# Tracked bomb disposal robot

## Who needs it and why
Police and army bomb disposal teams send a robot to a suspect object so that nobody has to walk there. They need a tracked robot that also has wheels for quick running on flat ground, with a folding arm, a gripper and a camera mast. Two people lift it out of a van.

## Getting there
- Width: 600 mm at most, for doors and aisles
- Length: 1,400 mm at most, ready to drive with the arm folded
- Mass: 50 kg
- Speed: 1.8 m/s on flat floors, 0.7 m/s on tracks
- Slopes of 35°, and stairs with a 170 mm rise and 290 mm going

## Doing the job
- Lift 3 kg at full reach; reach at least 1.05 m from the arm's shoulder to the grip
- Grip round objects up to 50 mm across, and keep hold if power fails
- Overview camera at least 500 mm above the ground when the robot is on its tracks
- Missions of two hours on a 24 V battery, changed by hand

## Conditions
- Rain and splashed mud, but no immersion
- Jolts of 10 g, as when it drops off a kerb
- If power or the radio link is lost, it stops and stays put, also on the slope
- Damaged running gear is exchanged in the field with hand tools, with the hull closed

## Volume and maker
- 20 robots a year
- The maker is a small special-vehicle firm with machining, sheet-metal, welding and assembly shops. Its suppliers cast, forge, mould, extrude, print, cut gears, press rubber and coat, and they sell drives, sensors and electronics.

## Design

**Tracks and wheels in one lane**

I start with mass, because every drive depends on it. The brief asks for 50 kg. My tally of the pieces comes to about 57, so I size for 57 kg, or 559 N. On 35° the pull is 559 × sin 35° = 321 N, or 80 N a track.

The obvious layout is a pair of full-length tracks with wheels outside them. The running gear takes 136 mm a side and the robot is 544 mm wide. An 80 mm tyre outboard of each track would make that 704 mm, past the 600 allowed. So I leave out the main tracks. Four tracked flippers stand at the hull's corners, and the tyres share their lane.

The flipper pivots are 520 mm apart. The pulleys with their tracks take 191 mm of that, which leaves 329. One 270 mm tyre a side fits and two don't. Two pairs of half-size wheels would fit, but they climb door sills badly. I take two large wheels and let the robot balance, with an inertial sensor near the axle. The price is a balance controller that must be proven.

The wheels must be out of the way on tracks and carry the robot on floors. Each rides on a 90 mm arm that swings 36°. Raised, the tyre clears the track line by 16 mm; lowered, it stands 39 mm below it. Half the weight on that arm needs 280 × 0.09 = 25 N m.

A flipper that lifts its share of the robot on its tip needs 140 N × 0.308 m = 43 N m. Both jobs suit one joint: a size 20 strain-wave reducer, 160:1, with a 100 W frameless motor and a brake, rated at 50 N m and 110 at peak. I use it seven times, for four flippers, two wheel arms and the turret. Flippers and wheel arms hang on friction limiters that slip at 140 N m, so a blow can't twist the reducer harder than that.

Track drive from inside the hull would need motors behind those joints. Each flipper's joint reaches 78.5 mm inward from its side plate. Of the 260 mm between the plates, 103 are left, and two motors with 66 mm drums need 132. So the motor goes into the pulley, and only a 7.5 mm cable passes through the joint's 10 mm bore. The same hub motor, rated at 10 N m, drives the tyres. At the track's cord line, 85.2 mm out, the slope asks 80 × 0.0852 = 6.8 N m. Each motor has a spring-applied 12 N m brake that falls in when its supply fails.

**An arm that folds over the hull**

From shoulder to grip the links add up to 365 + 298 + 379 + 146 = 1,188 mm. Three kilograms there ask 35 N m of the shoulder. I estimate the arm at 9.3 kg, centred 0.66 m out, which adds about 60. The strain-wave joint's 50 N m is too little for those 95, so shoulder and elbow get worm sets. Their gearmotors lie along the pedestal and the link, which keeps the arm slim. The shoulder's gearmotor gives 8 N m and the wheel has 28 teeth: 224 N m before losses, so 45% efficiency yields the rated 100.

By the same sums, the elbow needs about 53 N m of its 80, the third pitch 28 of 32 and the wrist 5 of 10. Forearm roll, with the hand bent square, needs about 6 of 10. The gripper's roll needs 3 of 5 with the load 100 mm off its axis. The turret's axis lies 41 mm behind the shoulder, which makes the 95 N m about 100. With the arm stretched out across the 35° slope it needs 100 × sin 35° = 57 N m, above its rated 50 but below its peak of 110. There it may slew only for moments, or with the arm drawn in. The mast's head weighs well under a kilogram, so its two 2 N m servos have ample margin: even 1 kg at 80 mm, half the head's length, asks only 0.8 N m. The jaw's 9 N m press a 50 mm pipe with about 147 N. Its worm has a lead angle of 4.8°, which should lock at rest.

The reducer's bearing shouldn't carry the arm's tilting moment. The turret has its own crossed roller bearing, 90 × 106. At the shoulder's peak of 130 N m it sees 2 × 130 / 0.098 = 2.7 kN, against 12 kN static. Two trusses under the turret plate lead that moment to the side plates. The upper link is a box 65 × 56 with 2 mm walls; 130 N m over the 8,600 mm³ left at its screw holes is 15 MPa, against a yield of at least 170 for 6063-T6.

**Twenty a year**

At this volume I choose shapes that need no dies. Hull plates, housings and most of the arm's fittings are 6061, milled or turned. Flipper plates, wheel arms, cheeks and the hand are 7075, since they take the knocks. Two arm links and the mast column are sawn from 6063 box section. Floor, shelf, flat covers and panels are 5052 sheet, cut by laser, with a few bends. The faceted shells are sintered PA12, which lets bosses, gasket grooves and gussets grow in one piece.

Pulleys, rollers and idlers are turned acetal, which needs no paint and runs against the rubber. Metal sleeves through each pulley carry the torque and the screws' preload, so the acetal doesn't creep under clamping. The track is the one piece that earns a mould: 80 a year, with aramid cord that holds the lugs at the pulley's pitch.

I buy reducers, motors, worm sets, brakes, limiters, bearings, actuators, tyres, cameras and all electronics except one small power board.

**Cables and getting at things**

A flipper must come off in the field, so its motor plug mates blind in the limiter. Two dowels enter first, and four screws round the hub hold the whole flipper. A wheel arm comes off with four screws too, once its rim is off. The arm's trunk winds twice round the pedestal under the deck, so slewing bends it and doesn't twist it. It then runs outside the links. That makes it easy to replace and also easy to snag. This stays open: its loops at the joints need a guard, which isn't in the model yet.

Assembly starts with joints on the side plates and turret plate, and with drivers and computer on the floor. These and the bulkheads make the tub. Battery, strap, the shelf with the other electronics, end caps, pedestal and shells follow, then running gear, and the arm from the pedestal outward. Battery and fuses are reached through the hatch. The shells' side screws lie behind the running gear, so opening the hull fully means taking off flippers and wheel arms first. I keep that, because the hatch covers daily work.

**Against the brief**

Width is met at 544 mm over the hub covers, and length at 1,264 mm with flat flippers and the idlers drawn right out. Mass is missed: about 57 kg by estimate against 50. The heavy items are the four flippers with their motors and the seven joints, and I have already pocketed plates and covers. That is 28.5 kg a head instead of 25, so a folding ramp would have to come with the robot for leaving the van; I haven't drawn one so far. Shedding the 7 kg would take smaller motors and joints, which would have to be worked out anew and aren't in the model. So I have to ask the buyer whether 57 kg with a ramp will do, and the robot can't be released before he has agreed.

Speed is met by calculation: 870°/s on a 135 mm radius is 2.05 m/s, and 540°/s on the cord line is 0.80 m/s. The 35° slope is met for torque; grip is to be tested. Stairs are to be tested, and they are a weak spot. The nosings lie 336 mm apart and each track's flat run is 306 mm, so for a short part of every step a pair of tracks rides on its rounded ends. Flippers 31 mm longer would bring the flat run to 337 mm and the robot to 1,326; that change has to be made before release.

The reach of 1.05 m is met with 1.19. The 3 kg payload is to be tested: on level ground every axis stays within its rated torque, but the shoulder has only 4 to 5 N m of its 100 in hand, and that rests on my estimate of the arm's mass and on the worm's 45%. Another 0.7 kg would use it up, so the arm must be weighed and the efficiency measured before release. Pipes of 50 mm fit with the jaw at about 39° of its 75. Holding without power is to be tested under vibration. A greased worm can creep when shaken, and the load may be a bomb, so the jaw's gearmotor has a spring-applied brake of 0.02 N m. Even with no friction in the gears, the jaw's 9 N m come to only 9 / 36 / 84 = 0.003 N m there. With the brake the gearmotor ends 92 mm from the jaw's pivot, 6 past the tip of an 86 mm jaw, so the fixed jaw is 96 mm long and the shroud closes under it. The price is that the hand must slant by about 30° to centre a 50 mm pipe that lies on a flat floor. The camera is met: the mast's tilt axis stands 95.5 + 157 + 304 = 556.5 mm above the ground.

Of the battery's 24 V × 25 Ah = 600 Wh the controller keeps back 30 for the arm. The other 570 allow a mean draw of 285 W for two hours; the real draw is to be tested. It lifts out by two loops once the hatch and strap are off, so the change by hand is met, but only with the arm swung off the hatch first. With a flat pack the arm's brakes hold it there and the change fails, which is a weak spot. So at 30 Wh the controller sets the robot down on its tracks and lets only the arm move; swinging it aside takes less than 1 Wh. It warns the operator at 90 Wh, so that he drives home first: the 60 Wh between last 60 / 285 = 0.21 h, or nearly 13 minutes, at the mean draw. A robot that is still out after that stays where it stands, which is a weak spot too. These rules are software still to be written, and the warning must be set by the measured draw. Gaskets and lip seals are there against rain and mud, but tightness is to be tested, and so are the 10 g jolts. For the folded arm a test won't do: 9.3 kg at 10 g are 912 N, which reach the shoulder's peak of 130 N m from 0.14 m out, and the elbow's gearbox sits 0.35 m out. The buffer under the upper link hangs clear of the hatch, so the hull needs a rest that carries the arm, and that is still missing.

Stopping is met on tracks: 12 N m of brake against 6.8 on the slope. While it balances, a stop locks the wheels and lets the robot tip onto its flippers, which must be tested. The controller will have to hold the tips of all four low whenever it balances, with no more gap than its lean in starting and braking needs, so that the drop stays small, at some cost in clearance over sills. Field exchange is met, with hex keys and the hull closed.

design.py (build123d, millimetres) builds the pieces and their assembly, and ends with product, the parts list, where each made piece names the folder of its shop programs. Its other words: bodies: what moves as one, the first standing still; joins: how the copies of a body hold; joints: a tree, each at 0 in the pose drawn; flexible: thin and springy; couples: gears, screws, belts and cables; cables: drawn only; order: each copy with the way it comes from, and how far; show: about six seconds of the product at work; yearly: how many are made in a year; spec: the ratings, loads, sizes and flows of such a product; drives: what moves each axis; tools: tool points with their payload; balances: it walks, flies, swims or balances; tolerances: datums, sizes and fits that matter, by piece. Part 1 of 6:

FILE: design.py
"""Wheel-leg-track bomb disposal robot: two hub-motor wheels, four tracked flippers, a folding arm and a camera mast."""
import math
from collections import defaultdict
from functools import cache
from types import SimpleNamespace

from build123d import *


# ---------------------------------------------------------------- pose
HULL_PITCH = 5                            # nose up
FRONT_SWING, REAR_SWING = -11.5, 249.5    # flippers, from the hull's x toward its z
SWING = 110                               # either way from lying flat
LIFT_ANGLE, LIFT_TRAVEL = 26.5, 36        # wheel arms, fully up
UPPER_TILT, MIDDLE_TILT = -2, -2          # the two folded links
FOREARM_ANGLE, HAND_ANGLE, GRIPPER_ROLL = 133, 211, -20

# ---------------------------------------------------------------- hull (x forward, y left, z up)
PIVOT_X, SIDES = 260, {"right": -1, "left": 1}
SIDE_IN, SIDE_OUT = 130, 136
FLOOR_TOP, FLOOR_T, FLOOR_END = -53, 2, 281
SKID_LIP, SKID_GAP, SKID_GASKET, SKID_SCREWS = 22, 1, 1.5, (-104, -52, 0, 52, 104)  # the floor's ends turn up over the end caps
SEAM, DECK, HATCH_TOP, WALL = 66, 157, 172, 2.5
SIDE_END, NOSE, NOSE_HALF, CORNER = 309, 338, 48, 313
SKIRT, SKIRT_X, SKIRT_TOP = 168, 143, 108
BULKHEADS, BULKHEAD_T = (-200, -30, 91), 6
BULKHEAD_SCREWS, FLOOR_ROW = (-40, 5, 50), (-90, 0, 90)
FLOOR_SCREWS = (-270, -165, -80, 30, 157, 270)
LIFT_PIVOT, LIFT_ARM = (-80.5, 15), 90
TURRET_X, TURRET_PLATE = 157, (48, 56)
TURRET_SCREWS = (-38, 0, 38)
RIB_X, RIB_DEPTH, RIB_NODES, RIB_SCREWS = 49, 60, (31, 77, 124), (0, 30)  # two trusses under the turret plate
TURRET_BEARING, TURRET_RING, TURRET_RING_PCD, CLAMP_T = (90, 106, 8), 120, 113, 4
SHELL_SEAMS = (-45, TURRET_X)
SHELL_LUGS, LUG_Z, CAP_LUGS = (-230, -160, 0, 70, 225, 278), 57, ((302, 37), (302, 55))
PANEL_TOP, PANEL_FOOT = (-275, DECK), (-318, 116)
PANEL_SCREWS = [(x, y) for x in (-104, 104) for y in (-16, 16)]
TETHER_AT, SERVICE_AT, GAUGE_AT, BUTTON_AT = 66, 30, -32, -78
HATCH_X, HATCH_HALF, HATCH_SCREWS, BRIDGE_TOP = (-153, 116), 100, (106, 60), 175
HATCH_OPENING = [(-140, -62), (-72, -62), (-72, -86), (96, -86), (96, 86), (-140, 86)]  # it passes inside the main switch
GASKET, GASKET_GAP, PANEL_GASKET, PANEL_OPENING = 3, 2, 1.5, (96, 17)  # closed-cell foam, squeezed by a third
COLLAR_TOP, TURRET_SEAL = 152, (58, 5)
EAR_SCREWS, EAR_T = (-145, -83), 21
STOP_AT, CHARGE_AT, ISOLATOR_AT = (-232, -50), (-185, -86), (-106, -99)
CONES, MAST_PLUG_AT, HULL_VENT = ((-243, 12), (-243, 68)), (-246, 118), (-262, 125)
BROW, BROW_Y, BROW_T = (48, 130), (-29.2, -26.8), 2     # two ribs over the panel
WHIPS, STUBS = (78, 114), (108, 122)
CAMERA_Z, CAMERA_PITCH = 40, 28
SHELF_T, SHELF_HALF, SHELF_SCREWS, STRAP_SCREWS = 1.5, 112, 100, 18
BATTERY = (114, 150, 119)
BOARD, BOARD_AT, BOARD_HOLES, STANDOFF = (90, 64), (-148, 68), (82, 56), 8
BOARD_PLUGS = {"supply": (14, -25), "safety": (-26, -26), "panel": (-39, -6), "mast": (-39, 12), "radio": (39, 14), "computer": (39, 0), "controller": (39, -14)}

# ---------------------------------------------------------------- strain-wave joint (z from the inner face of its plate)
REDUCER_FLANGE, REDUCER_PILOT, REDUCER_PCD, REDUCER_RATIO = 90, 72, 81, 160
OUTPUT_FACE, OUTPUT_PCD, OUTPUT_PILOT = 20, 36, 24
HOUSING_FLANGE, HOUSING_BACK, BRAKE_BACK, BRAKE_PCD = -14.5, -48, -61, 50
JOINT_STACK, JOINT_BOARD, JOINT_END = (-35, -22), (-71.1, -69.5), -78.5
ROTOR_BEARINGS, ROTOR_END, ROTOR_FLAT, SHIELD = (-45, -20), 16, 7.4, (-15.5, -12.3)
ROTOR_RING, WAVE_SEAT, TUBE_D, TUBE_BORE, TUBE_SHOULDER, TUBE_TOP = -68, -12, 12, 10, 21, 27
ROTOR_TAIL, TAIL_FLAT, TUBE_BUSH = 17, 8, (14, 8)     # the bush's outside and length
WAVE_CLIP, WAVE_GROOVE, ROTOR_NOSE = (-2.5, -1.4), 15.2, 0.5  # groove: DIN 471 for 16
LIMITER_D, LIMITER_FACE, LIMITER_PCD, LIMITER_WAIST, LIFT_SPACER = 66, 45, 56, 37, 15
LIMITER_PIN_HOLE = 5.1                                 # reamed; hub and wheel arm slip over the limiter's two dowels by hand
PLUG_D, PLUG_IN, PLUG_FLANGE, PLUG_SCREWS, PIN_OUT = 13, 8, (23, 3.8), 9.3, 10  # the dowels are in before the plug meets its socket

# ---------------------------------------------------------------- hub motor (z from the outer face of its carrier)
HUB_D, HUB_PCD, HUB_FACE, DRUM = 138, 130, 78, (7, 73)
DRUM_FLANGE, DRUM_PCD, FLANGE_D, PULLEY_FACE = (12, 18), 147, 156, 53
DRUM_SEATS, DRUM_BORE, DRUM_RECESS = (121, 123), 134, (50, 63)
SPIGOT_L, CORD_D, RING_GROOVE, RING_AT = 4.5, 1.5, (1.15, 2), 2.2  # the covers' O-rings: groove depth and width, and its middle from the drum's end
SLEEVE_D, SLEEVE_HOLE, SLEEVE_SINK = 6, 6.1, 1
SLEEVE_WASHER = (3.2, 9, 0.8)                         # ISO 7093 for M3
BRAKE_D, BRAKE_Z, BRAKE_DISC, BRAKE_GAP, BRAKE_HEX = 106, (52, 70.5), (65.9, 68.3), 0.2, 48
AXLE_FLANGE, AXLE_PCD, AXLE_SINK, AXLE_COLLAR = 62, 48, 5, 2
HUB_STACK, HUB_KEY, HUB_BRAKE_PCD, HUB_BEARINGS = (22, 46), (34, 58), 33, (8, 67)
CIRCLIP, BORE_RING = (62, 63.3), (15, 16.3)           # grooves: DIN 471 for 18, DIN 472 for 32
KEY_W, KEY_FLOOR, AXLE_WINDOW, AXLE_WINDOW_W, COVER_FLOORS = 5, 6, (17, 34), 8.5, (4.5, 76.5)
TYRE_D, TYRE_Z, RIM_SEAT, RIM_D, KNOBS = 270, (3, 83), 165, 183, 26
WHEEL_ARM_T, WAY_W, WAY_ROOF, WAY_COVER, AXLE_MOUTH = 14, 9, 2.5, 2, 26
WAY_Z, PLUG_HEAD, PLUG_NECK = (LIMITER_FACE + WAY_COVER, LIMITER_FACE + WHEEL_ARM_T - WAY_ROOF), 18, 14

# ---------------------------------------------------------------- flipper (x toward the tip, z from the outer face of its plate)
FLIPPER, PLATE_T, PLATE_SKIN, COVER_T, SLIDE = 308, 12, 2, 0.8, 10
FLIPPER_HUB, HUB_FLOOR, HUB_SPIGOT, POCKET_SKIN = 73, 7, 3, 1.5
RIB_CROSSINGS = ((62, 0), (155, 0), (250, 0))         # diagonal ribs keep the plate from twisting
PULLEY_D, IDLER_D, ROLLER_D, ROLLER_Z = 168, 95, 55, (24, 50)
TRACK_Z, TRACK_T, CLEAT, CLEATS = (24, 52), 4.5, 7, 31
LUGS, POCKETS = 35, 18                                # both at a pitch of 29.7 on the cord line
LUG, LUG_WIDTH, GROOVE, CLEAT_LEAD = 8.5, 8, 11, 0.1
CORD, CORD_T, WINDING_NOSE = 1.2, 0.8, 1.5            # the cord's line, from the track's inner face
TAPER = math.asin((PULLEY_D - IDLER_D) / 2 / FLIPPER)
ROLLERS = [(x, ((PULLEY_D - ROLLER_D) / 2 - x * math.sin(TAPER)) / math.cos(TAPER)) for x in (112, 174, 236)]
ROLLER_PCD, IDLER_PCD, CAP_FACE, ROLLER_BEARINGS = 33, 45, 53, (26, 43)
ROLLER_CAP, IDLER_CAP, IDLER_RECESS = 46, 56, 5
COVER_SCREWS = [(x, s * y) for x, y in ((12, 46), (92, 49), (202, 42), (290, 32)) for s in (1, -1)] + [*RIB_CROSSINGS, (338, -2)]
JACK_Y, JACK_Z, JACK_SEAT = 8, -7.2, FLIPPER + 27
HULL_HEIGHT = PIVOT_X * math.sin(math.radians(HULL_PITCH)) - FLIPPER * math.sin(math.radians(REAR_SWING + HULL_PITCH)) + IDLER_D / 2 + TRACK_T + CLEAT

# ---------------------------------------------------------------- worm gearboxes (z the joint's axis, x toward the motor, the worm below)
# A gearmotor is its diameter, then the lengths of gearhead, motor, brake and encoder.
LARGE = SimpleNamespace(name="Large", module=2.5, teeth=28, centres=46, face=16, barrel=44.5, half=27, tail=48, bottom=62, heel=12, cavity=77.5, lid=89, lid_pcd=83,
                        bearing=(50, 65, 7), bore=28, pcd=40, bolts=8, bolt=4, pilot=20, cap=54, thrust=(12, 28, 8), far=26, thread=19, shaft=8, tang=4,
                        seat=41, tail_holes=(16.5, 16.5), tail_screw=4, wall=10, motor=(32, 42, 68, 16, 10), motor_pcd=26, motor_screw=3, motor_pilot=18)
MEDIUM = SimpleNamespace(name="Medium", module=2, teeth=24, centres=32, face=16, barrel=33, half=28, tail=36, bottom=45, heel=10, cavity=54, lid=66, lid_pcd=60,
                         bearing=(35, 47, 7), bore=18, pcd=27, bolts=8, bolt=3, pilot=14, cap=40, thrust=(8, 22, 7), far=18, thread=14, shaft=6, tang=3.5,
                         seat=29, tail_holes=(12, 14), tail_screw=3, wall=10, motor=(26, 36, 60, 16, 10), motor_pcd=20, motor_screw=2.5, motor_pilot=13)
SMALL = SimpleNamespace(name="Small", module=1, teeth=36, centres=24, face=8, barrel=27.5, half=17, tail=28, bottom=38, heel=2, cavity=40, lid=52, lid_pcd=45.5,
                        bearing=(25, 37, 7), bore=10, pcd=17, bolts=6, bolt=3, pilot=0, cap=28, thrust=(7, 19, 6), far=16, thread=10, shaft=6, tang=2.5,
                        seat=24, tail_holes=(9.5, 11.5), tail_screw=2.5, wall=8, motor=(22, 26, 14, 16), motor_pcd=18, motor_screw=2, motor_pilot=12)
GEARS = {g.name: g for g in (LARGE, MEDIUM, SMALL)}
WRIST_MOTOR, SMALL_DOWELS = (22, 27, 50, 16, 10), {"wrist": 40, "jaw": 24}
LID_T, LID_ANGLES, FLANK, HUB_DOWEL, BARREL_BOSS = 3, (45, 135, 200, 340), 20, 32, (72, 0.6)
BACKLASH, JOURNAL, SHIM = 0.12, 0.008, 0.5            # between the flanks; an m5 journal over its bearing's bore; peeled until there is no end play

# ---------------------------------------------------------------- arm (x, y in the arm's plane, z toward the right side)
SHOULDER_Z, PEDESTAL_FOOT, PEDESTAL_D, PEDESTAL_BORE, PEDESTAL_WINDOW, PEDESTAL_SLOT = 256, 80, 48, 43, 98, (34, 16)
COIL_WINDOW, COIL_SLOT, COIL_R, COIL_TURNS, COIL_Z = 32, (26, 16), 44, 2, (15, 29)  # the harness's coil round the pedestal, under the deck
GROMMET_SQUEEZE, GROMMET_LIP = 0.6, 2                 # over the size of its window, a side
COUPLER, COUPLER_Y = (16, 5, 12), {6.5: -62, 3: -68.5}  # half length, foot and height; where the two cables meet it
FOOT_PCD, FOOT_ANGLES, FOOT_PILOT, PEDESTAL_HOLES = 76, (60, 90, 120, 240, 270, 300), 62, (16.5, 22.5)
LINK_HALF, TUBE_WALL, CHEEK_T, CAP_T = 28, 2, 6, 3
UPPER = SimpleNamespace(name="Upper", gear=LARGE, tip=(-350, 105), middle=65, height=65, tube=(-284, -100), spigot=(-120, -100), hollow=29, flange=18, pitch=22,
                        plug_row=-275, row=-111, pair=[(-82, 70), (-82, 51)], dowels=[(-93, 41), (-93, 89)], driver=-164, clips={6.5: (-245, 78), 3: (-245, 52)},
                        cheek=[(-92, 97.5, 8), (-118, 97.5, 2), (-118, 32.5, 2), (-86, 32.5, 8)], web=[(-100, 97.5), (-92, 97.5, 8), (-75, 85.6, 3), (-75, 32.5, 3), (-100, 32.5)])
MIDDLE = SimpleNamespace(name="Middle", gear=MEDIUM, tip=(290, 67), middle=46, height=56, tube=(66, 244), spigot=(66, 90), hollow=24, flange=10, pitch=18,
                         plug_row=236, row=73, pair=[(84, 55), (84, 37)], dowels=[(83.5, 25), (83.5, 67)], driver=136, clips={3: (205, 40)},
                         cheek=[(70, 18, 8), (89, 18, 2), (89, 74, 2), (36, 74, 14)], web=[(66, 74), (36, 74, 14), (29, 67), (32, 64), (38, 70, 8), (61, 70, 7), (61, 20), (66, 20)])
LINKS = {link.name: link for link in (UPPER, MIDDLE)}
LINK_WINDOW, LINK_DOWEL = (25, 18), (5, 14)           # on the far side
LINK_DRIVER, DRIVER_SCREWS, DRIVER_SOCKETS = (36, 23, 18), (31, 18), (35, 7, 11)  # half length, half width, height
BLUE_PLUG_AT, BLUE_PLUG_SCREWS = (130, 46), 9.7
ROLL_OFFSET, ROLL_BLOCK, ROLL_DRUM, COLLAR_FACE, ROOT_FACE = 52, (49, 61), 74, 80, 96
ROLL_BODY, ROLL_BACK = (70, -16), (54, -33)           # diameter, and depth behind the collar's face, of a size 14 actuator
ROLL_SCREWS = [(55, s * 25 - ROLL_OFFSET) for s in (1, -1)]
ROLL_PCD, ROOT_PCD, ROOT_D = 82, 30, 112
WRIST, POD = (278, -9), (-8, 41)                      # x, y of the wrist's axis and y, z of the pod's, from the middle of the root plate's face
POD_D, POD_SQUARE, POD_END, YOKE_END, POD_TIP = 42, (56, 44), 164, 192, 263
POD_SCREWS, POD_PCD, SPIGOT, POD_WINDOW = (22, 16), 18, 15, 60
POD_COLLAR, POD_GROOVE = (39, 18), (35, 22)           # at the pod's root: diameter, and where each ends
BEAM_Z, BEAM_WALL, BEAM_ROOT, BEAM_YOKE = (-57, -23), 2.5, ((2, -33), (24, -33)), (-1, 30.4)
RAIL_SCREWS = ((62, -1), (62, 32), (140, -25), (225, 32))
RAIL_Y, RAIL_T, ZOOM_X, ENCODER_X = -72, 1.5, 198, 96
HAND_RISE, HAND_BACK, HAND_FRONT, HAND_HALF, TWIST_PCD = 34, (-15, -8), (37, 45), 20, 31  # the gripper rolls clear of the wrist's gearbox
WRIST_PLATE_SCREWS = ((15, 6), (39, 10), (39, -5))
MOUNT_T, JAW_DROP, JAW_TIP, FINGER_TIP, JAW_HALF, GRIP_Y, JAW_UNDER = 10, 4, 96, 76, 22.5, -2, -11.5  # the fixed jaw covers its motor's brake
VEE_X, VEE_HALF, VEE_ANGLE, VEE_R, JAW_GAP = 58, 18, 20, 6.5, 2.7  # a V across each jaw keeps round things in
PAD_T, PAD_SIZE, PAD_OUT = 1.5, (16.5, 38), 10.65
GRIP_CAMERA, GRIP_CAMERA_TOP, FINGER_RIBS, RIB_GROOVE = (29, 36), 3.5, (44, 52, 60, 68), 0.6
SHROUD_SCREWS, FINGER_SLOPE, FINGER_SCREWS, JAW_LEAD = ((42, -8.2), (32, -30)), 15, (9, 40), 19.3

# ---------------------------------------------------------------- mast (z from the deck)
MAST_AT, MAST_PCD, COLUMN, COLUMN_Z = (-205, 104), 48, 42, (86, 176)
GUSSETS, GUSSET_T = (-231, -179), 4                   # under the deck, either side of the mast
COLUMN_ROWS, COLUMN_PAIR, PAN_FACE, TILT_Z, HEAD = (94, 106, 168), 8, 246, 304, (160, 54, 78)
HEAD_SCREWS = [(x, z) for x in (-74, 0, 74) for z in (-33, 33) if x or z > 0]
HEAD_CAMERA_X, BLADE, PAN_PCD, HORN_PCD = 46, (-22, -14), 24, 14

# ---------------------------------------------------------------- screws: pitch, clearance hole, head of the socket screw
PITCH = {2: 0.4, 2.5: 0.45, 3: 0.5, 4: 0.7, 5: 0.8, 6: 1}
CLEAR = {2: 2.4, 2.5: 2.9, 3: 3.4, 4: 4.5, 5: 5.5, 6: 6.6}
SOCKET_HEAD = {2: 3.8, 2.5: 4.5, 3: 5.5, 4: 7, 5: 8.5, 6: 10}
COUNTERBORE = {2: 4.3, 2.5: 5.2, 3: 6.2, 4: 7.5, 5: 9}
HEX = {2: 1.5, 2.5: 2, 3: 2.5, 4: 3, 5: 4, 6: 5}
M7, ACETAL_FIT, PRESS = 0.01, 0.08, 0.04              # under a turning outer ring's size, in aluminium and in acetal; over a bore's size
EDGE, SLIP = 0.4, 0.04                                # lead-in; play of a pilot, or the gap for retaining compound
UP, DOWN, FORE, AFT, LEFT, RIGHT = (0, 0, 1), (0, 0, -1), (1, 0, 0), (-1, 0, 0), (0, 1, 0), (0, -1, 0)
ADD, CUT, KEEP = Mode.ADD, Mode.SUBTRACT, Mode.INTERSECT
ACROSS_X = Plane.YZ                                   # sketches in (y, z), extruded along x
ACROSS_Y = Plane.XZ                                   # sketches in (x, z), extruded along -y


# ================================================================ features
def polar(radius, angle):
    return radius * math.cos(math.radians(angle)), radius * math.sin(math.radians(angle))


def ring(count, pcd, z, first=0):
    """A bolt circle."""
    return [(*polar(pcd / 2, first + 360 * k / count), z) for k in range(count)]


def level(points, z):
    return [(x, y, z) for x, y in points]


def corners(half_x, half_y, x=0, y=0):
    return [(x + a * half_x, y + b * half_y) for a, b in ((-1, -1), (1, -1), (1, 1), (-1, 1))]


def tangent(point, radius, side):
    """Where a line from the point touches a circle round the origin, on the side of rising (1) or falling (-1) angle."""
    return polar(radius, math.degrees(math.atan2(point[1], point[0]) + side * math.acos(radius / math.hypot(*point[:2]))))


def seats(points, out):
    return [Plane(point, z_dir=out).location for point in points]


def section(outside, inside=None, edge=EDGE):
    """Half section of a round piece. Each side is its first z, then (diameter, to z) for a step or (diameter, diameter, to z) for a cone. Square outer corners get a lead-in."""
    def walk(steps):
        z, points = steps[0], []
        for *diameters, end in steps[1:]:
            points += [(diameters[0] / 2, z), (diameters[-1] / 2, end)]
            z = end
        return points

    loop = walk(outside) + walk(inside or [outside[0], (0, outside[-1][-1])])[::-1]
    loop = [Vector(r, 0, z) for k, (r, z) in enumerate(loop) if (r, z) != loop[k - 1]]
    points = []
    for before, corner, after in zip(loop[-1:] + loop, loop, loop[1:] + loop[:1]):
        come, go = corner - before, after - corner
        if edge and corner.X > 0 and abs(come.dot(go)) < 1e-9 and come.cross(go).Y < 0 and min(come.length, go.length) > 2.4 * edge:
            points += [corner - come.normalized() * edge, corner + go.normalized() * edge]
        else:
            points.append(corner)
    return Face(Wire.make_polygon(points))


def outline(points, plane=Plane.XY, radius=0):
    """A polygon of (x, y) or (x, y, corner radius)."""
    with BuildSketch(plane) as sketch:
        Polygon(*[point[:2] for point in points], align=None)
        for x, y, *own in points:
            if r := own[0] if own else radius:
                fillet(sketch.vertices().sort_by_distance((x, y, 0))[0], r)
    return sketch.sketch


def slab(points, low, high, radius=0, mode=ADD, plane=Plane.XY):
    extrude(outline(points, plane.offset(low), radius), high - low, dir=plane.z_dir, mode=mode)


def block(x, y, z, radius=0, mode=ADD):
    slab([(x[0], y[0]), (x[1], y[0]), (x[1], y[1]), (x[0], y[1])], *z, radius, mode)


def bosses(points, out, d, height):
    with Locations(*seats(points, out)):
        Cylinder(d / 2, height, align=(Align.CENTER, Align.CENTER, Align.MIN))


def holes(points, out, d, depth):
    """Holes into the face that looks toward out."""
    with Locations(*seats(points, out)):
        Cylinder(d / 2, depth, align=(Align.CENTER, Align.CENTER, Align.MAX), mode=CUT)


def tapped(points, out, m, depth):
    """Blind threads, with the tap drill three pitches deeper."""
    holes(points, out, m - PITCH[m], depth + 3 * PITCH[m])
    holes(points, out, m, depth)


def sunk(points, out, m, depth, over=0):
    """Clearance holes with the countersink of ISO 10642, which may run on over the head."""
    holes(points, out, CLEAR[m], depth)
    with Locations(*seats([Vector(point) + Vector(out) * over for point in points], out)):
        Cone(m / 2, 1.12 * m + over, 0.62 * m + over, align=(Align.CENTER, Align.CENTER, Align.MAX), mode=CUT)


def counterbored(points, out, m, depth, sink):
    holes(points, out, CLEAR[m], depth)
    holes(points, out, COUNTERBORE[m], sink)


def lead_in(points, out, d):
    with Locations(*seats(points, out)):
        Cone(d / 2, d / 2 + EDGE, EDGE, align=(Align.CENTER, Align.CENTER, Align.MAX), mode=CUT)


def arc_slots(count, radius, width, sweep, first, low, high):
    """Slots on a circle, which lighten a ring between its screws; first is the middle of one."""
    with BuildSketch(Plane.XY.offset(low)) as slots:
        for middle in [first + 360 * k / count for k in range(count)]:
            SlotArc(Edge.make_circle(radius, start_angle=middle - sweep / 2, end_angle=middle + sweep / 2), width)
    extrude(slots.sketch, high - low, mode=CUT)


def lighten(face, keep, low, high, radius):
    """A milled pocket: the face, less the circles (x, y, radius) that stay."""
    with BuildSketch(Plane.XY.offset(low)) as room:
        add(face)
        for x, y, r in keep:
            with Locations((x, y)):
                Circle(r, mode=CUT)
        add([area for area in room.faces() if area.area > 16 * radius ** 2], mode=Mode.REPLACE)
        offset(amount=-radius)
        offset(amount=radius)
    extrude(room.sketch, high - low, dir=UP, mode=CUT)


def seat_bore(points, out, d, depth):
    holes(points, out, d, depth)
    lead_in(points, out, d)


def female(points, out, m, depth):
    """The tapped holes of a bought unit, as the product lists them."""
    return [{"male": False, "d": m, "pitch": PITCH[m], "from": list(p), "to": list(Vector(p) - Vector(out) * depth)} for p in points]


def turned(outside, inside=None, edge=EDGE):
    with BuildPart() as part:
        revolve(section(outside, inside, edge), Axis.Z)
    return part.part


def mirrored(piece):
    with BuildPart() as part:
        add(piece)
        mirror(about=Plane.XZ, mode=Mode.REPLACE)
    return part.part


# ================================================================ standard parts
def screw_body(d, length, head, top, socket):
    with BuildPart() as part:
        revolve(section([-length, (0.77 * d, d, 0.12 * d - length), *head], edge=0), Axis.Z)
        with BuildSketch(Plane.XY.offset(top)):
            RegularPolygon(socket / 2, 6, major_radius=False)
        extrude(amount=-0.45 * d, mode=CUT)
    return part.part


@cache
def make_cap_screw(m, length):
    head = SOCKET_HEAD[m]
    return screw_body(m, length, [(m, 0), (head, 0.9 * m), (head, 0.9 * head, m)], m, HEX[m])


@cache
def make_button_screw(m, length):
    return screw_body(m, length, [(m, 0), (1.9 * m, 0.08 * m), (1.9 * m, 1.6 * m, 0.3 * m), (1.6 * m, 0.85 * m, 0.55 * m)], 0.55 * m, 0.6 * m)


@cache
def make_sunk_screw(m, length):
    return screw_body(m, length, [(m, -0.62 * m), (m, 2.24 * m, 0)], 0, 0.6 * m)


@cache
def make_flanged_screw():
    return screw_body(5, 10, [(5, 0), (11.8, 1), (9.5, 4.5, 2.75)], 2.75, 3)


@cache
def make_tapping_screw(d, length):
    with BuildPart() as part:
        revolve(section([-length, (0.2 * d, d, 0.8 * d - length), (d, 0), (1.89 * d, 0.48 * d), (1.89 * d, 1.25 * d, 0.83 * d)], edge=0), Axis.Z)
        with Locations((0, 0, 0.83 * d)):
            Box(d, 0.2 * d, 0.8 * d, mode=CUT)
            Box(0.2 * d, d, 0.8 * d, mode=CUT)
    return part.part


@cache
def make_set_screw():
    with BuildPart() as part:
        revolve(section([-4, (2.28, 3, -3.64), (3, 0)], edge=0), Axis.Z)
        with BuildSketch():
            RegularPolygon(0.75, 6, major_radius=False)
        extrude(amount=-2, mode=CUT)
    return part.part


@cache
def make_dowel(d, length):
    return turned([0, (d, length)], edge=0.1 * d)


@cache
def make_washer(bore, outside, thickness):
    return turned([0, (outside, thickness)], [0, (bore, thickness)], 0)


@cache
def make_inner_ring(bore, outside, width):
    return turned([0, (bore + 0.32 * (outside - bore), width)], [0, (bore, width)], 0)


@cache
def make_outer_ring(bore, outside, width):
    return turned([0, (outside - 0.6, outside, 0.3), (outside, width - 0.3), (outside, outside - 0.6, width)], [0, (bore + 0.32 * (outside - bore) + 0.4, width)], 0)


@cache
def make_thin_nut(d, flats, height):
    with BuildPart() as part:
        with BuildSketch():
            RegularPolygon(flats / 2, 6, major_radius=False)
            Circle(d / 2, mode=CUT)
        extrude(amount=height)
    return part.part


@cache
def make_insert():
    return turned([-6, (5, 0)], [-6, (4, 0)], 0)


@cache
def make_standoff():
    return turned([0, (4.2, STANDOFF)], [0, (3, STANDOFF)], 0)

# ================================================================ strain-wave joint
REDUCER_HOLES, OUTPUT_HOLES = ring(6, REDUCER_PCD, HOUSING_FLANGE), ring(6, OUTPUT_PCD, OUTPUT_FACE, 30)
LIMITER_HOLES, LIMITER_PINS = ([(*polar(LIMITER_PCD / 2, s * angle), LIMITER_FACE) for angle in angles for s in (1, -1)] for angles in ((90, 150), (30,)))
LIMITER_SIDES = [Vector(*polar(1, 45 + 90 * k)) for k in range(4)]
ROTOR_SET_SCREW, OUTPUT_SET_SCREW = (TAIL_FLAT + 4, 0, ROTOR_RING + 4.25), ((TUBE_D - SLIP) / 2 + 4, 0, JOINT_END + 2.25)
STATOR_LEAD = (-33, 0, JOINT_STACK[0] - 2.5)


def limiter_screws(d):
    """Four round the limiter's waist, on a sleeve of that diameter."""
    return [(out * d / 2 + Vector(0, 0, LIMITER_WAIST), out) for out in LIMITER_SIDES]


def d_flat(d, flat, low, high):
    """The flat of a hub's D bore."""
    block((flat + SLIP, d / 2 + 0.5), (-3.2, 3.2), (low, high))


@cache
def make_circular_spline():
    """The reducer's fixed ring, with the outer race of its crossed roller bearing and its lip seal."""
    with BuildPart() as part:
        revolve(section([-12, (68 - SLIP, -8), (REDUCER_FLANGE, 0), (REDUCER_PILOT - SLIP, 18)], [-12, (50.4, 6), (60.2, 14), (52.2, 18)]), Axis.Z)
        holes(ring(6, REDUCER_PCD, 0), UP, CLEAR[4], 8)
    return part.part


@cache
def make_flexspline():
    with BuildPart() as part:
        revolve(section([-12, (50, 6.1), (60, 13.9), (52, OUTPUT_FACE)], [-12, (48.4, 4), (TUBE_D + 1, 17), (OUTPUT_PILOT, OUTPUT_FACE)], 0), Axis.Z)
        holes(OUTPUT_HOLES, UP, 5, 11)
    return part.part


@cache
def make_wave_generator():
    """It lies between the shaft's shoulder and a circlip, which take the gear's thrust either way."""
    with BuildPart() as part:
        revolve(section([WAVE_SEAT, (48, -4), (24, WAVE_CLIP[0])], [WAVE_SEAT, (ROTOR_END, WAVE_CLIP[0])], 0), Axis.Z)
        d_flat(ROTOR_END, ROTOR_FLAT, WAVE_SEAT, WAVE_CLIP[0])
    return part.part


def scallops(pcd, count, core, low, high, boss=4.5, first=0):
    """Takes a flange back to its core between its screws."""
    with BuildSketch(Plane.XY.offset(low)) as gaps:
        Circle(pcd)
        Circle(core / 2, mode=CUT)
        with PolarLocations(pcd / 2, count, first):
            Rectangle(4 * boss, 2 * boss, mode=CUT)
        fillet([corner for corner in gaps.vertices() if abs(math.hypot(corner.X, corner.Y) - core / 2) < 0.01], 5.5)
    extrude(gaps.sketch, high - low, mode=CUT)


@cache
def make_joint_housing():
    back = ROTOR_BEARINGS[0]
    with BuildPart() as part:
        revolve(section([HOUSING_BACK, (64.5, SHIELD[0] - 2), (72, HOUSING_FLANGE), (REDUCER_FLANGE, -8)],
                        [HOUSING_BACK, (23, back), (26 - M7, back + 5), (58, JOINT_STACK[0]), (60, SHIELD[0]), (68, -8)]), Axis.Z)
        scallops(REDUCER_PCD, 6, 73, HOUSING_FLANGE, -8)
        holes(REDUCER_HOLES, DOWN, CLEAR[4], 6.5)
        holes(ring(3, BRAKE_PCD, HOUSING_BACK), DOWN, 3, 8)
        arc_slots(3, 22, 12, 70, 60, HOUSING_BACK, HOUSING_BACK + 6)
        holes([STATOR_LEAD], AFT, 4.5, 4.5)
    return part.part


@cache
def make_bearing_shield():
    """Carries the rotor's second bearing, which floats in it against a wave washer."""
    (low, high), seat = SHIELD, ROTOR_BEARINGS[1]
    return turned([seat, (31, low), (68 + PRESS, high)], [seat, (26, seat + 6), (23, high)])


@cache
def make_lift_spacer():
    """Sets a lift joint back, to give its limiter room behind the wheel; and the turret's joint down, for the shoulder's gearmotor."""
    with BuildPart() as part:
        revolve(section([0, (REDUCER_FLANGE, LIFT_SPACER)], [0, (REDUCER_PILOT, LIFT_SPACER)]), Axis.Z)
        scallops(REDUCER_PCD, 6, 77, 0, LIFT_SPACER)
        holes(ring(6, REDUCER_PCD, 0), DOWN, CLEAR[4], LIFT_SPACER)
    return part.part


@cache
def make_joint_stator():
    low, high = JOINT_STACK
    with BuildPart() as part:
        revolve(section([low, (60 - SLIP, high)], [low, (38, high)], 0), Axis.Z)
        with BuildSketch(Plane.XY.offset(low - 3.5)):
            with PolarLocations(24.3, 12):
                RectangleRounded(7.5, 9, 2)
        extrude(amount=high - low + 7)
    return part.part


@cache
def make_joint_magnet():
    return turned([JOINT_STACK[0], (37, JOINT_STACK[1])], [JOINT_STACK[0], (22, JOINT_STACK[1])], 0)


@cache
def make_rotor_shaft():
    """A flat at each end drives the brake's hub and the wave generator; a bush in its tail carries the cable tube."""
    (low, high), (back, front), end = JOINT_STACK, ROTOR_BEARINGS, ROTOR_END - SLIP
    with BuildPart() as part:
        revolve(section([ROTOR_RING, (ROTOR_TAIL - SLIP, back - 2), (ROTOR_TAIL - SLIP, 17 + JOURNAL, back), (17 + JOURNAL, back + 5), (19.5, low), (22 - SLIP, high), (24, front - 0.4), (19.5, front), (17 + JOURNAL, WAVE_SEAT),
                         (end, WAVE_CLIP[0]), (WAVE_GROOVE, WAVE_CLIP[1]), (end, ROTOR_NOSE)],
                        [ROTOR_RING, (TUBE_BUSH[0], ROTOR_RING + TUBE_BUSH[1]), (TUBE_D + 1, ROTOR_NOSE)], 0.3), Axis.Z)
        for flat, ends in ((TAIL_FLAT, (ROTOR_RING, back)), (ROTOR_FLAT, (WAVE_SEAT, ROTOR_NOSE))):
            block((flat, ROTOR_END), (-8, 8), ends, mode=CUT)
    return part.part


@cache
def make_tube_bush():
    d, length = TUBE_BUSH
    return turned([ROTOR_RING, (d + PRESS, ROTOR_RING + length)], [ROTOR_RING, (TUBE_D + 0.02, ROTOR_RING + length)], 0.3)


@cache
def make_joint_brake():
    with BuildPart() as part:
        revolve(section([BRAKE_BACK, (58, -54.5), (55, -50.5), (58, HOUSING_BACK)], [BRAKE_BACK, (22, -53.1), (43, -50.9), (22, HOUSING_BACK)], 0), Axis.Z)
        holes(ring(3, BRAKE_PCD, HOUSING_BACK), UP, CLEAR[3], 13)
    return part.part


@cache
def make_joint_brake_disc():
    low, high = BRAKE_BACK - 0.3, ROTOR_BEARINGS[0]
    with BuildPart() as part:
        revolve(section([low, (21, -53), (42, -51), (19.5, high)], [low, (ROTOR_TAIL, high)], 0), Axis.Z)
        d_flat(ROTOR_TAIL, TAIL_FLAT, low, high)
    return part.part


@cache
def make_rotor_ring():
    with BuildPart() as part:
        revolve(section([ROTOR_RING, (30, ROTOR_RING + 2), (24, ROTOR_RING + 6.5)], [ROTOR_RING, (ROTOR_TAIL, ROTOR_RING + 6.5)], 0), Axis.Z)
        holes([(12, 0, ROTOR_SET_SCREW[2])], FORE, 3, 5)
    return part.part


@cache
def make_output_ring():
    with BuildPart() as part:
        revolve(section([JOINT_END, (20, JOINT_END + 4.5), (22, JOINT_END + 6.5)], [JOINT_END, (TUBE_D, JOINT_END + 6.5)], 0), Axis.Z)
        holes([(10, 0, OUTPUT_SET_SCREW[2])], FORE, 3, 5)
    return part.part


@cache
def make_joint_driver():
    """Round servo board on three spacers: read heads for both magnet rings, transistors and two keyed sockets."""
    back, front = JOINT_BOARD
    with BuildPart() as part:
        revolve(section([back, (62, front)], [back, (14, front)], 0), Axis.Z)
        bosses(ring(3, BRAKE_PCD, front), UP, 6, BRAKE_BACK - front)
        holes(ring(3, BRAKE_PCD, back), DOWN, CLEAR[3], BRAKE_BACK - back)
        with Locations((0, 0, back - 3)):
            with PolarLocations(22, 2, 180, 240):
                Box(8, 16, 6)
        with Locations((0, 0, back - 0.6)):
            with PolarLocations(22, 3, -82, 66):
                Box(6, 5, 1.2)
    return part.part


@cache
def make_cable_tube():
    """Fast to what the joint moves, beyond any limiter; it brings that angle back to the absolute encoder. Its head stops on a shoulder, and its tail runs in the rotor's bush."""
    return turned([JOINT_END, (TUBE_D - SLIP, ROTOR_RING + TUBE_BUSH[1] + 1), (TUBE_D + 0.5, TUBE_SHOULDER), (TUBE_D - SLIP, TUBE_TOP)], [JOINT_END, (TUBE_BORE, TUBE_TOP)], 0.3)


@cache
def make_limiter_hub():
    """The limiter's driving half, with its friction discs."""
    low = OUTPUT_FACE
    with BuildPart() as part:
        revolve(section([low - 2.5, (OUTPUT_PILOT - SLIP, low), (47, low + 3), (56, low + 6), (47, low + 13)], [low - 2.5, (18.4, low + 13)], 0), Axis.Z)
        counterbored(ring(6, OUTPUT_PCD, low + 13, 30), UP, 5, 13, 5)
    return part.part


@cache
def make_torque_limiter():
    """Its driven half, with disc spring, adjusting nut and seals."""
    low, high = OUTPUT_FACE, LIMITER_FACE
    with BuildPart() as part:
        revolve(section([low + 0.5, (LIMITER_D - SLIP, high)], [low + 0.5, (47.4, low + 3), (56.4, low + 6), (47.4, low + 13.5), (16, high)]), Axis.Z)
        revolve(section([TUBE_SHOULDER, (18, low + 13.5)], [TUBE_SHOULDER, (TUBE_D, TUBE_TOP), (16, low + 13.5)], 0), Axis.Z)
        block((0, 9.2), (-1.05, 1.05), (high - PLUG_IN, high), mode=CUT)  # the socket's keyway
        holes(ring(6, OUTPUT_PCD, high, 30), UP, COUNTERBORE[5], high - low - 13.5)
        holes(LIMITER_HOLES + LIMITER_PINS, UP, 5, 10)
        for point, out in limiter_screws(LIMITER_D):
            holes([point], out, 5, 9.5)
    return part.part


@cache
def make_pivot_socket():
    """One rib clocks it in the limiter, and the plug in it."""
    floor = LIMITER_FACE - PLUG_IN - 0.5
    with BuildPart() as part:
        revolve(section([TUBE_TOP, (16, LIMITER_FACE)], [TUBE_TOP, (9, floor), (PLUG_D, LIMITER_FACE - 0.8), (PLUG_D, PLUG_D + 1.6, LIMITER_FACE)], 0), Axis.Z)
        block((PLUG_D / 2 - 1, 9), (-1, 1), (LIMITER_FACE - PLUG_IN, LIMITER_FACE - 1))
    return part.part


def plug_nose(top):
    tip, d = LIMITER_FACE - PLUG_IN, PLUG_D - 0.1
    revolve(section([tip, (d - 1.6, d, tip + 0.8), (d, top)], edge=0), Axis.Z)
    block((PLUG_D / 2 - 1.2, PLUG_D), (-1.2, 1.2), (tip, LIMITER_FACE), mode=CUT)


def plug_screws(z):
    return [(0, s * PLUG_SCREWS, z) for s in (1, -1)]


@cache
def make_pivot_plug():
    """Screwed to the flipper's hub, so that it mates as the flipper goes on; its flange passes the bore of the flipper's plate."""
    seat, (d, t) = LIMITER_FACE + HUB_FLOOR + HUB_SPIGOT, PLUG_FLANGE
    with BuildPart() as part:
        plug_nose(seat)
        bosses([(0, 0, seat)], UP, d, t)
        holes(plug_screws(seat), DOWN, 2, t)
    return part.part


@cache
def make_angled_plug():
    """Its head lies in the wheel arm's cable way, under the cover; the cores leave by its neck."""
    low, high = WAY_Z
    with BuildPart() as part:
        plug_nose(low)
        bosses([(0, 0, low)], UP, PLUG_HEAD, high - low)
        block((0, PLUG_NECK), (0.1 - WAY_W / 2, WAY_W / 2 - 0.1), WAY_Z)
    return part.part


# ================================================================ hub motor
OUTER_SCREWS, INNER_SCREWS = ring(6, HUB_PCD, HUB_FACE - 2, 30), ring(6, HUB_PCD, 3, 30)
HUB_BRAKE_SCREWS = ring(6, HUB_BRAKE_PCD, HUB_FACE)
RIM_WEB, POCKET_Z = DRUM_FLANGE[1] + 3.5, [(sum(TRACK_Z) + s * GROOVE) / 2 for s in (-1, 1)]


def drum_holes(z):
    return ring(6, DRUM_PCD, z, 180 / POCKETS)


def keyway(low, high):
    block((0, 11.4), (-2.5, 2.5), (low, high), mode=CUT)


@cache
def make_motor_axle():
    """The near bearing locates the drum; the far one floats, clear of its shoulder. Its mouth is flared for the lead, and it is hard anodised for the lip seal."""
    near, far = HUB_BEARINGS
    with BuildPart() as part:
        revolve(section([-AXLE_SINK, (AXLE_FLANGE - SLIP, AXLE_COLLAR), (22, near), (20, near + 6.5), (18 - SLIP, CIRCLIP[0]), (17, CIRCLIP[1]), (18 - SLIP, 65), (15, far - 0.5), (12, far + 5.5)],
                        [-AXLE_SINK, (AXLE_MOUTH, 14, -3), (14, 10, 1), (10, AXLE_WINDOW[1] - 1), (0, far + 5.5)]), Axis.Z)
        holes(ring(6, AXLE_PCD, AXLE_COLLAR), UP, 5, AXLE_COLLAR + AXLE_SINK)
        with BuildSketch(ACROSS_X.offset(KEY_FLOOR)):
            with Locations((0, sum(HUB_KEY) / 2)):
                SlotOverall(HUB_KEY[1] - HUB_KEY[0], KEY_W, rotation=90)
        extrude(amount=4, mode=CUT)
        with BuildSketch(ACROSS_X.offset(-10)):  # cable window
            with Locations((0, sum(AXLE_WINDOW) / 2)):
                SlotOverall(AXLE_WINDOW[1] - AXLE_WINDOW[0], AXLE_WINDOW_W, rotation=90)
        extrude(amount=8, mode=CUT)
    return part.part


@cache
def make_axle_key():
    with BuildPart() as part:
        with BuildSketch(ACROSS_X.offset(6)):
            with Locations((0, sum(HUB_KEY) / 2)):
                SlotOverall(HUB_KEY[1] - HUB_KEY[0], KEY_W, rotation=90)
        extrude(amount=5)
    return part.part


@cache
def make_circlip(groove, z, t):
    r = groove / 2
    with BuildPart() as part:
        with BuildSketch(Plane.XY.offset(z)):
            with Locations((0.5, 0)):
                Circle(r + 1.9)
            with Locations((-r - 1.5, 0)):
                RectangleRounded(4.6, 8.6, 1.5)
            Circle(r, mode=CUT)
            with Locations((-r - 1.5, 0)):
                Rectangle(8, 2, mode=CUT)
            with Locations((-r - 1.8, 2.6), (-r - 1.8, -2.6)):
                Circle(1, mode=CUT)
        extrude(amount=t)
    return part.part


@cache
def make_bore_ring():
    with BuildPart() as part:
        with BuildSketch(Plane.XY.offset(BORE_RING[0])):
            Circle(33.7 / 2)
            Circle(13.5, mode=CUT)
            with Locations((-15, 0)):
                Rectangle(8, 5, mode=CUT)
            with Locations((-14.4, 4.6), (-14.4, -4.6)):
                Circle(0.9, mode=CUT)
        extrude(amount=1.2)
    return part.part


@cache
def make_hub_stator():
    low, high = HUB_STACK
    with BuildPart() as part:
        revolve(section([low, (114, high)], [low, (80, high)], 0), Axis.Z)
        revolve(section([15 + SHIM, (23, 18.5), (30, 36), (82, 40), (30, 48)], [15 + SHIM, (18, 48)], 0), Axis.Z)
        with BuildSketch(Plane.XY.offset(low - 5)):
            with PolarLocations(48.5, 27):
                RectangleRounded(12, 8.5, 2)
        extrude(amount=high - low + 10)
        holes(ring(5, 55, 40), UP, 18, 4)
        keyway(15, 48)
        block((-16, 0), (-4.5, 4.5), (15, AXLE_WINDOW[1] + 1), mode=CUT)  # open at its end, so that it slides on astride its own lead
        block((-36, -26), (-9, 9), (26, 36))  # phases, sensors and brake are potted to their flying cores
    return part.part


@cache
def make_hub_magnet_ring():
    low, high = HUB_STACK
    with BuildPart() as part:
        revolve(section([low, (123 - SLIP, high)], [low, (119, high)], 0), Axis.Z)
        with BuildSketch(Plane.XY.offset(low)):
            with PolarLocations(58.8, 30):
                Rectangle(2.6, 10)
        extrude(amount=high - low)
    return part.part


@cache
def make_hub_brake():
    """Magnet, springs, armature and pressure plate are one ring on a keyed web, so the air gap is set by its maker."""
    (low, high), (under, over) = BRAKE_Z, BRAKE_DISC
    with BuildPart() as part:
        revolve(section([48, (26, low), (BRAKE_D, high)], [48, (18, low + 2.5), (76, under - BRAKE_GAP), (BRAKE_D - 5, over + BRAKE_GAP), (76, high)], 0), Axis.Z)
        revolve(section([low, (26, CIRCLIP[0])], [low, (18, CIRCLIP[0])], 0), Axis.Z)
        keyway(48, CIRCLIP[0])
    return part.part


@cache
def make_hub_brake_disc():
    """Lined on both faces. It slides 2 either way on its hexagon hub, so the drum's end float doesn't reach the air gap."""
    with BuildPart() as part:
        with BuildSketch(Plane.XY.offset(BRAKE_DISC[0])):
            Circle(BRAKE_D / 2 - 3)
            RegularPolygon(BRAKE_HEX / 2 + SLIP, 6, major_radius=False, mode=CUT)
        extrude(amount=BRAKE_DISC[1] - BRAKE_DISC[0])
    return part.part

@cache
def make_brake_hub():
    """It centres on the outer cover's boss."""
    low, seat, high = CIRCLIP[0] + 0.2, HUB_BEARINGS[1], BRAKE_Z[1]
    with BuildPart() as part:
        with BuildSketch(Plane.XY.offset(low)):
            RegularPolygon(BRAKE_HEX / 2, 6, major_radius=False)
            Circle(27.5 / 2, mode=CUT)
        extrude(amount=high - low)
        seat_bore([(0, 0, high)], UP, 40 + SLIP, high - seat)
        holes(ring(6, HUB_BRAKE_PCD, seat), UP, 3, seat - low)
    return part.part


DRUM_SLOTS = ((DRUM[0], HUB_STACK[0] - 0.5), (DRUM_RECESS[1] + 1.5, DRUM[1]))


@cache
def make_motor_drum():
    """Its flange lies inboard, so that pulley and rim come off outward. Each end has an unbroken bore for its cover's O-ring."""
    (low, high), (near, far), seat = DRUM, DRUM_SEATS, HUB_D - 0.1
    with BuildPart() as part:
        revolve(section([low, (seat, DRUM_FLANGE[0]), (FLANGE_D, DRUM_FLANGE[1]), (seat, 23), (127, 48), (seat, high)],
                        [low, (near + 0.8, near, low + 1), (near, HUB_STACK[0]), (far, DRUM_RECESS[0]), (DRUM_BORE, DRUM_RECESS[1]), (far, high - 1), (far, far + 0.8, high)]), Axis.Z)
        for (start, end), bore in zip(DRUM_SLOTS, DRUM_SEATS):  # blind slots between the cover screws
            arc_slots(6, (seat + bore) / 4, (seat - bore) / 2 - 2.8, 48, 0, start, end)
        tapped(ring(6, HUB_PCD, high, 30), UP, 3, 6)
        tapped(ring(6, HUB_PCD, low, 30), DOWN, 3, 7)
        holes(drum_holes(DRUM_FLANGE[1]), UP, 3, DRUM_FLANGE[1] - DRUM_FLANGE[0])
        holes(drum_holes(DRUM_FLANGE[1]), UP, SLEEVE_HOLE, SLEEVE_SINK)
    return part.part


@cache
def make_drive_sleeve():
    """Its foot stands in the drum's flange. It carries the pulley's torque, and the screw's preload, which the acetal is spared."""
    low = DRUM_FLANGE[1] - SLEEVE_SINK
    return turned([low, (SLEEVE_D, PULLEY_FACE)], [low, (SLEEVE_WASHER[0], PULLEY_FACE)], 0)


def cover_spigot(bore, end, way):
    """A rim that enters the drum at that end, with the groove of its O-ring."""
    (low, high), (depth, width), middle = sorted((end, end + way * SPIGOT_L)), RING_GROOVE, end + way * RING_AT
    tip = [(bore - 1, bore - SLIP, low + 0.5), (bore - SLIP, high)] if way < 0 else [(bore - SLIP, high - 0.5), (bore - SLIP, bore - 1, high)]
    revolve(section([low, *tip], [low, (bore - 6, high)], 0), Axis.Z)
    revolve(section([middle - width / 2, (bore, middle + width / 2)], [middle - width / 2, (bore - 2 * depth, middle + width / 2)], 0), Axis.Z, mode=CUT)


@cache
def make_o_ring(seat):
    with BuildPart() as part:
        Torus((seat - CORD_D) / 2, CORD_D / 2)
    return part.part


def cover_pockets(low, high, inner, bore):
    """Six sectors thin a cover from the inside."""
    with BuildSketch(Plane.XY.offset(low)) as sectors:
        Circle(bore / 2 - 3)
        Circle(inner, mode=CUT)
        with PolarLocations(40, 6):
            Rectangle(50, 4, mode=CUT)
        fillet(sectors.vertices(), 6)
    extrude(sectors.sketch, high - low, mode=CUT)


@cache
def make_inner_cover():
    with BuildPart() as part:
        revolve(section([3, (HUB_D, DRUM[0]), (DRUM_SEATS[0] - 5, 8.5), (38, 18)], [3, (28, HUB_BEARINGS[0]), (32 - M7, BORE_RING[0]), (33.7, BORE_RING[1]), (32 - M7, 18)]), Axis.Z)
        cover_spigot(DRUM_SEATS[0], DRUM[0], 1)
        cover_pockets(COVER_FLOORS[0], 8.5, 22, DRUM_SEATS[0])
        sunk(INNER_SCREWS, DOWN, 3, 4)
    return part.part


@cache
def make_outer_cover():
    with BuildPart() as part:
        revolve(section([67, (40, 71.5), (DRUM_SEATS[1] - 5, DRUM[1]), (HUB_D, HUB_FACE - 2), (HUB_D, 120, HUB_FACE)], [67, (24 - M7, 73), (18, 74), (0, HUB_FACE)]), Axis.Z)
        cover_spigot(DRUM_SEATS[1], DRUM[1], -1)
        cover_pockets(71.5, COVER_FLOORS[1], 23, DRUM_SEATS[1])
        sunk(OUTER_SCREWS, UP, 3, 3, over=2)
        sunk(HUB_BRAKE_SCREWS, UP, 3, 11)
    return part.part


@cache
def make_axle_seal():
    return turned([3, (28, 7)], [3, (22, 4), (22, 25, 7)], 0)


def lug_outline(play=0):
    """A drive lug of the track; x points outward from the track's inner face."""
    nose = (4 - LUG, 0)
    with BuildSketch() as sketch:
        with Locations(nose):
            Circle(4 + play)
        x, y = tangent((2 - nose[0], 6.5 + play), 4 + play, 1)
        Polygon((x + nose[0], -y), (2, -6.5 - play), (2, 6.5 + play), (x + nose[0], y), align=None)
    return sketch.sketch


def bore_relief(d, low, high):
    """Takes the bore back between the sleeves"""
    with BuildSketch(Plane.XY.offset(low)) as room:
        Circle(d / 2)
        with PolarLocations(DRUM_PCD / 2, 6, 180 / POCKETS):
            Rectangle(20, 13, mode=CUT)
        fillet([corner for corner in room.vertices() if math.hypot(corner.X, corner.Y) > HUB_D / 2], 4.5)
    extrude(room.sketch, high - low, mode=CUT)


@cache
def make_track_pulley():
    """Its pockets slide on over the track's lugs; the pulley ring closes them."""
    low, high = POCKET_Z
    with BuildPart() as part:
        revolve(section([low, (PULLEY_D, ROLLER_Z[1]), (FLANGE_D, PULLEY_FACE)], [low, (HUB_D, PULLEY_FACE)]), Axis.Z)
        pocket = lug_outline(0.8)
        with BuildSketch(Plane.XY.offset(low)):  # drive pockets
            with PolarLocations(PULLEY_D / 2, POCKETS):
                add(pocket)
        extrude(amount=high - low, mode=CUT)
        holes(drum_holes(PULLEY_FACE), UP, SLEEVE_HOLE, PULLEY_FACE - low)
        bore_relief(145, low, ROLLER_Z[1] - 2)
    return part.part


@cache
def make_pulley_ring():
    """The inboard wall of the drive pockets."""
    low, high = DRUM_FLANGE[1], POCKET_Z[0]
    with BuildPart() as part:
        revolve(section([low, (FLANGE_D, ROLLER_Z[0]), (PULLEY_D, high)], [low, (HUB_D, high)]), Axis.Z)
        holes(drum_holes(high), UP, SLEEVE_HOLE, high - low)
        bore_relief(149, low, high)
    return part.part


@cache
def make_rim():  # 6.5 inch bead seat
    with BuildPart() as part:
        revolve(section([5, (RIM_D, 8), (RIM_SEAT, 76), (RIM_D, 80)], [5, (161.8, DRUM_FLANGE[1]), (HUB_D, RIM_WEB), (161.8, 74.4), (156, 76.5), (156, 175, 80)]), Axis.Z)
        holes(drum_holes(RIM_WEB), UP, CLEAR[3], RIM_WEB - DRUM_FLANGE[1])
    return part.part


@cache
def make_tyre():
    """Airless; five rows of knobs."""
    middle, half, crown = sum(TYRE_Z) / 2, (TYRE_Z[1] - TYRE_Z[0]) / 2, TYRE_D / 2
    bead, lip = 0.96 * RIM_SEAT / 2, RIM_D / 2  # warmed, stretched over the flange, and tight on its seat
    rows = [(0, [(crown - 9, -7), (crown - 0.5, -7), (crown, 0), (crown - 0.5, 7), (crown - 9, 7)])]
    for s in (1, -1):
        rows += [(0.5, [(crown - 10, s * 11), (crown - 0.8, s * 11), (crown - 3.5, s * 24), (crown - 13, s * 23)]),
                 (0, [(crown - 14, s * 26), (crown - 4.5, s * 28), (crown - 10, s * 38), (crown - 19, s * 39.5), (crown - 20, s * 33)])]
    with BuildPart() as part:
        with BuildSketch(Plane.XZ):
            with BuildLine():
                Polyline((lip + 1, 80.5), (lip + 0.2, 76), (bead, 76), (bead, 8), (lip + 0.2, 8), (lip + 1, 5.5))
                ThreePointArc((lip + 1, 5.5), (lip + 14, middle - half), (crown - 14, middle - 35))
                ThreePointArc((crown - 14, middle - 35), (crown - 5, middle), (crown - 14, middle + 35))
                ThreePointArc((crown - 14, middle + 35), (lip + 14, middle + half), (lip + 1, 80.5))
            make_face()
        revolve(axis=Axis.Z)
        with Locations(*[(0, 0, middle + s * (half - 0.6)) for s in (1, -1)]):
            Torus(lip + 14, 1.2)  # a rib round each sidewall
        knobs = []
        for shift, points in rows:
            knob = Solid.revolve(Face(Wire.make_polygon([(r, 0, middle + z) for r, z in points])), 0.68 * 360 / KNOBS, Axis.Z)
            knobs += [knob.rotate(Axis.Z, (k + shift) * 360 / KNOBS) for k in range(KNOBS)]
        add(knobs)
    return part.part


WHEEL_ARM_R = 34
WAY_SCREWS = [(0, 13), (0, -13)] + [(LIFT_ARM + x, y) for x, y, _ in ring(3, AXLE_PCD, 0)]


def wheel_arm_screws(z):
    return [(x + LIFT_ARM, y, z) for x, y, z in ring(6, AXLE_PCD, z, 30)]


def way_outline(play=0):
    with BuildSketch() as sketch:
        Circle(17 + play)
        with Locations((LIFT_ARM, 0)):
            Circle(30.5 + play)
        with Locations((LIFT_ARM / 2, 0)):
            Rectangle(LIFT_ARM, 19 + 2 * play)
    return sketch.sketch


@cache
def make_wheel_arm():
    """The motor's plug comes through the hole under the axle; its cores are laid in an open way, which a cover shuts."""
    low, high = LIMITER_FACE, LIMITER_FACE + WHEEL_ARM_T
    with BuildPart() as part:
        with BuildSketch(Plane.XY.offset(low)) as shape:
            with Locations((0, 0), (LIFT_ARM, 0)):
                Circle(WHEEL_ARM_R)
            with Locations((LIFT_ARM / 2, 0)):
                Rectangle(LIFT_ARM, 44)
            fillet([corner for corner in shape.vertices() if abs(abs(corner.Y) - 22) < 0.01], 15)
        extrude(amount=WHEEL_ARM_T)
        counterbored(level([p[:2] for p in LIMITER_HOLES], high), UP, 5, WHEEL_ARM_T, 6)
        holes(LIMITER_PINS, DOWN, LIMITER_PIN_HOLE, WHEEL_ARM_T)
        seat_bore([(LIFT_ARM, 0, high)], UP, AXLE_FLANGE, AXLE_SINK)
        extrude(Plane.XY.offset(low) * way_outline(0.2), WAY_COVER, mode=CUT)
        block((0, LIFT_ARM), (-WAY_W / 2, WAY_W / 2), WAY_Z, mode=CUT)
        holes([(0, 0, low)], DOWN, PLUG_HEAD + 0.2, WAY_Z[1] - low)
        holes([(LIFT_ARM, 0, high)], UP, AXLE_MOUTH, WHEEL_ARM_T)
        sunk(wheel_arm_screws(WAY_Z[0]), DOWN, 5, WHEEL_ARM_T - AXLE_SINK)
        tapped(level(WAY_SCREWS[:2], WAY_Z[0]), DOWN, 2.5, 7)
        holes(level(WAY_SCREWS[2:], WAY_Z[0]), DOWN, 2.5, WHEEL_ARM_T - AXLE_SINK)
    return part.part


@cache
def make_way_cover():
    """Bedded in sealant, flush with the wheel arm; it holds the plug's head in its pocket."""
    with BuildPart() as part:
        extrude(way_outline(), WAY_COVER)
        holes([(0, 0, 0)], DOWN, PLUG_D + 0.2, WAY_COVER)
        sunk(level(WAY_SCREWS, 0), DOWN, 2.5, WAY_COVER)
    return part.part


# ================================================================ flipper
FLIPPER_EDGE = [(0, 52), (118, 55), (205, 47.5), (FLIPPER + 4, 35.7)]


def flipper_outline(inset=0):
    with BuildSketch() as sketch:
        Circle(FLIPPER_EDGE[0][1] - inset)
        with Locations((FLIPPER, 0)):
            Circle(36 - inset)
        Polygon(*[(x, inset - y) for x, y in FLIPPER_EDGE], *[(x, y - inset) for x, y in FLIPPER_EDGE[::-1]], align=None)
    return sketch.sketch


@cache
def make_flipper_plate():
    """Rollers on its +y side; pocketed from the inboard face."""
    with BuildPart() as part:
        extrude(Plane.XY.offset(-PLATE_T) * flipper_outline(), PLATE_T)
        with BuildSketch(Plane.XY.offset(-PLATE_T)) as pockets:
            add(flipper_outline(3))
            Circle(FLIPPER_HUB / 2, mode=CUT)
            with Locations((FLIPPER + 16, 0)):
                Rectangle(82, 32, mode=CUT)
            with Locations(*COVER_SCREWS):
                Circle(5, mode=CUT)
            with Locations(*ROLLERS):
                Circle(13.5, mode=CUT)
            with Locations(*RIB_CROSSINGS):
                for angle in (45, -45):
                    Rectangle(2.5, 150, rotation=angle, mode=CUT)
            with Locations((18, 0)):
                Rectangle(24, 120, mode=CUT)
            add([face for face in pockets.faces() if face.area > 400], mode=Mode.REPLACE)
            offset(amount=-3.5)
            offset(amount=3.5)
        extrude(amount=PLATE_T - POCKET_SKIN, mode=CUT)
        seat_bore([(0, 0, 0)], UP, AXLE_FLANGE, AXLE_SINK)
        seat_bore([(0, 0, -PLATE_T)], DOWN, OUTPUT_PILOT, PLATE_T)
        holes(ring(6, AXLE_PCD, -PLATE_T), DOWN, CLEAR[5], PLATE_T)
        holes([(x, y, -PLATE_T) for x, y, _ in LIMITER_PINS], DOWN, CLEAR[5], PIN_OUT - HUB_FLOOR + 0.5)
        tapped(level(COVER_SCREWS, -PLATE_T), DOWN, 3, 7)
        sunk(level(ROLLERS, -PLATE_T), DOWN, 6, PLATE_T)
        holes(level(ROLLERS, 0), UP, 10, PLATE_SKIN)
        block((FLIPPER - 21, FLIPPER + 19), (-13.2, 13.2), (-PLATE_T, -PLATE_SKIN), 3.5, CUT)  # tensioner
        with BuildSketch(Plane.XY.offset(-PLATE_SKIN)):
            with Locations((FLIPPER, 0)):
                SlotCenterToCenter(SLIDE, 10.2)
        extrude(amount=PLATE_SKIN, mode=CUT)
        block((JACK_SEAT, JACK_SEAT + 25), (JACK_Y - 5.2, JACK_Y + 5.2), (-PLATE_T, -PLATE_SKIN), 1.7, CUT)
        holes([(JACK_SEAT, JACK_Y, JACK_Z)], FORE, CLEAR[4], 8)
    return part.part


@cache
def make_mirrored_flipper_plate():
    return mirrored(make_flipper_plate())
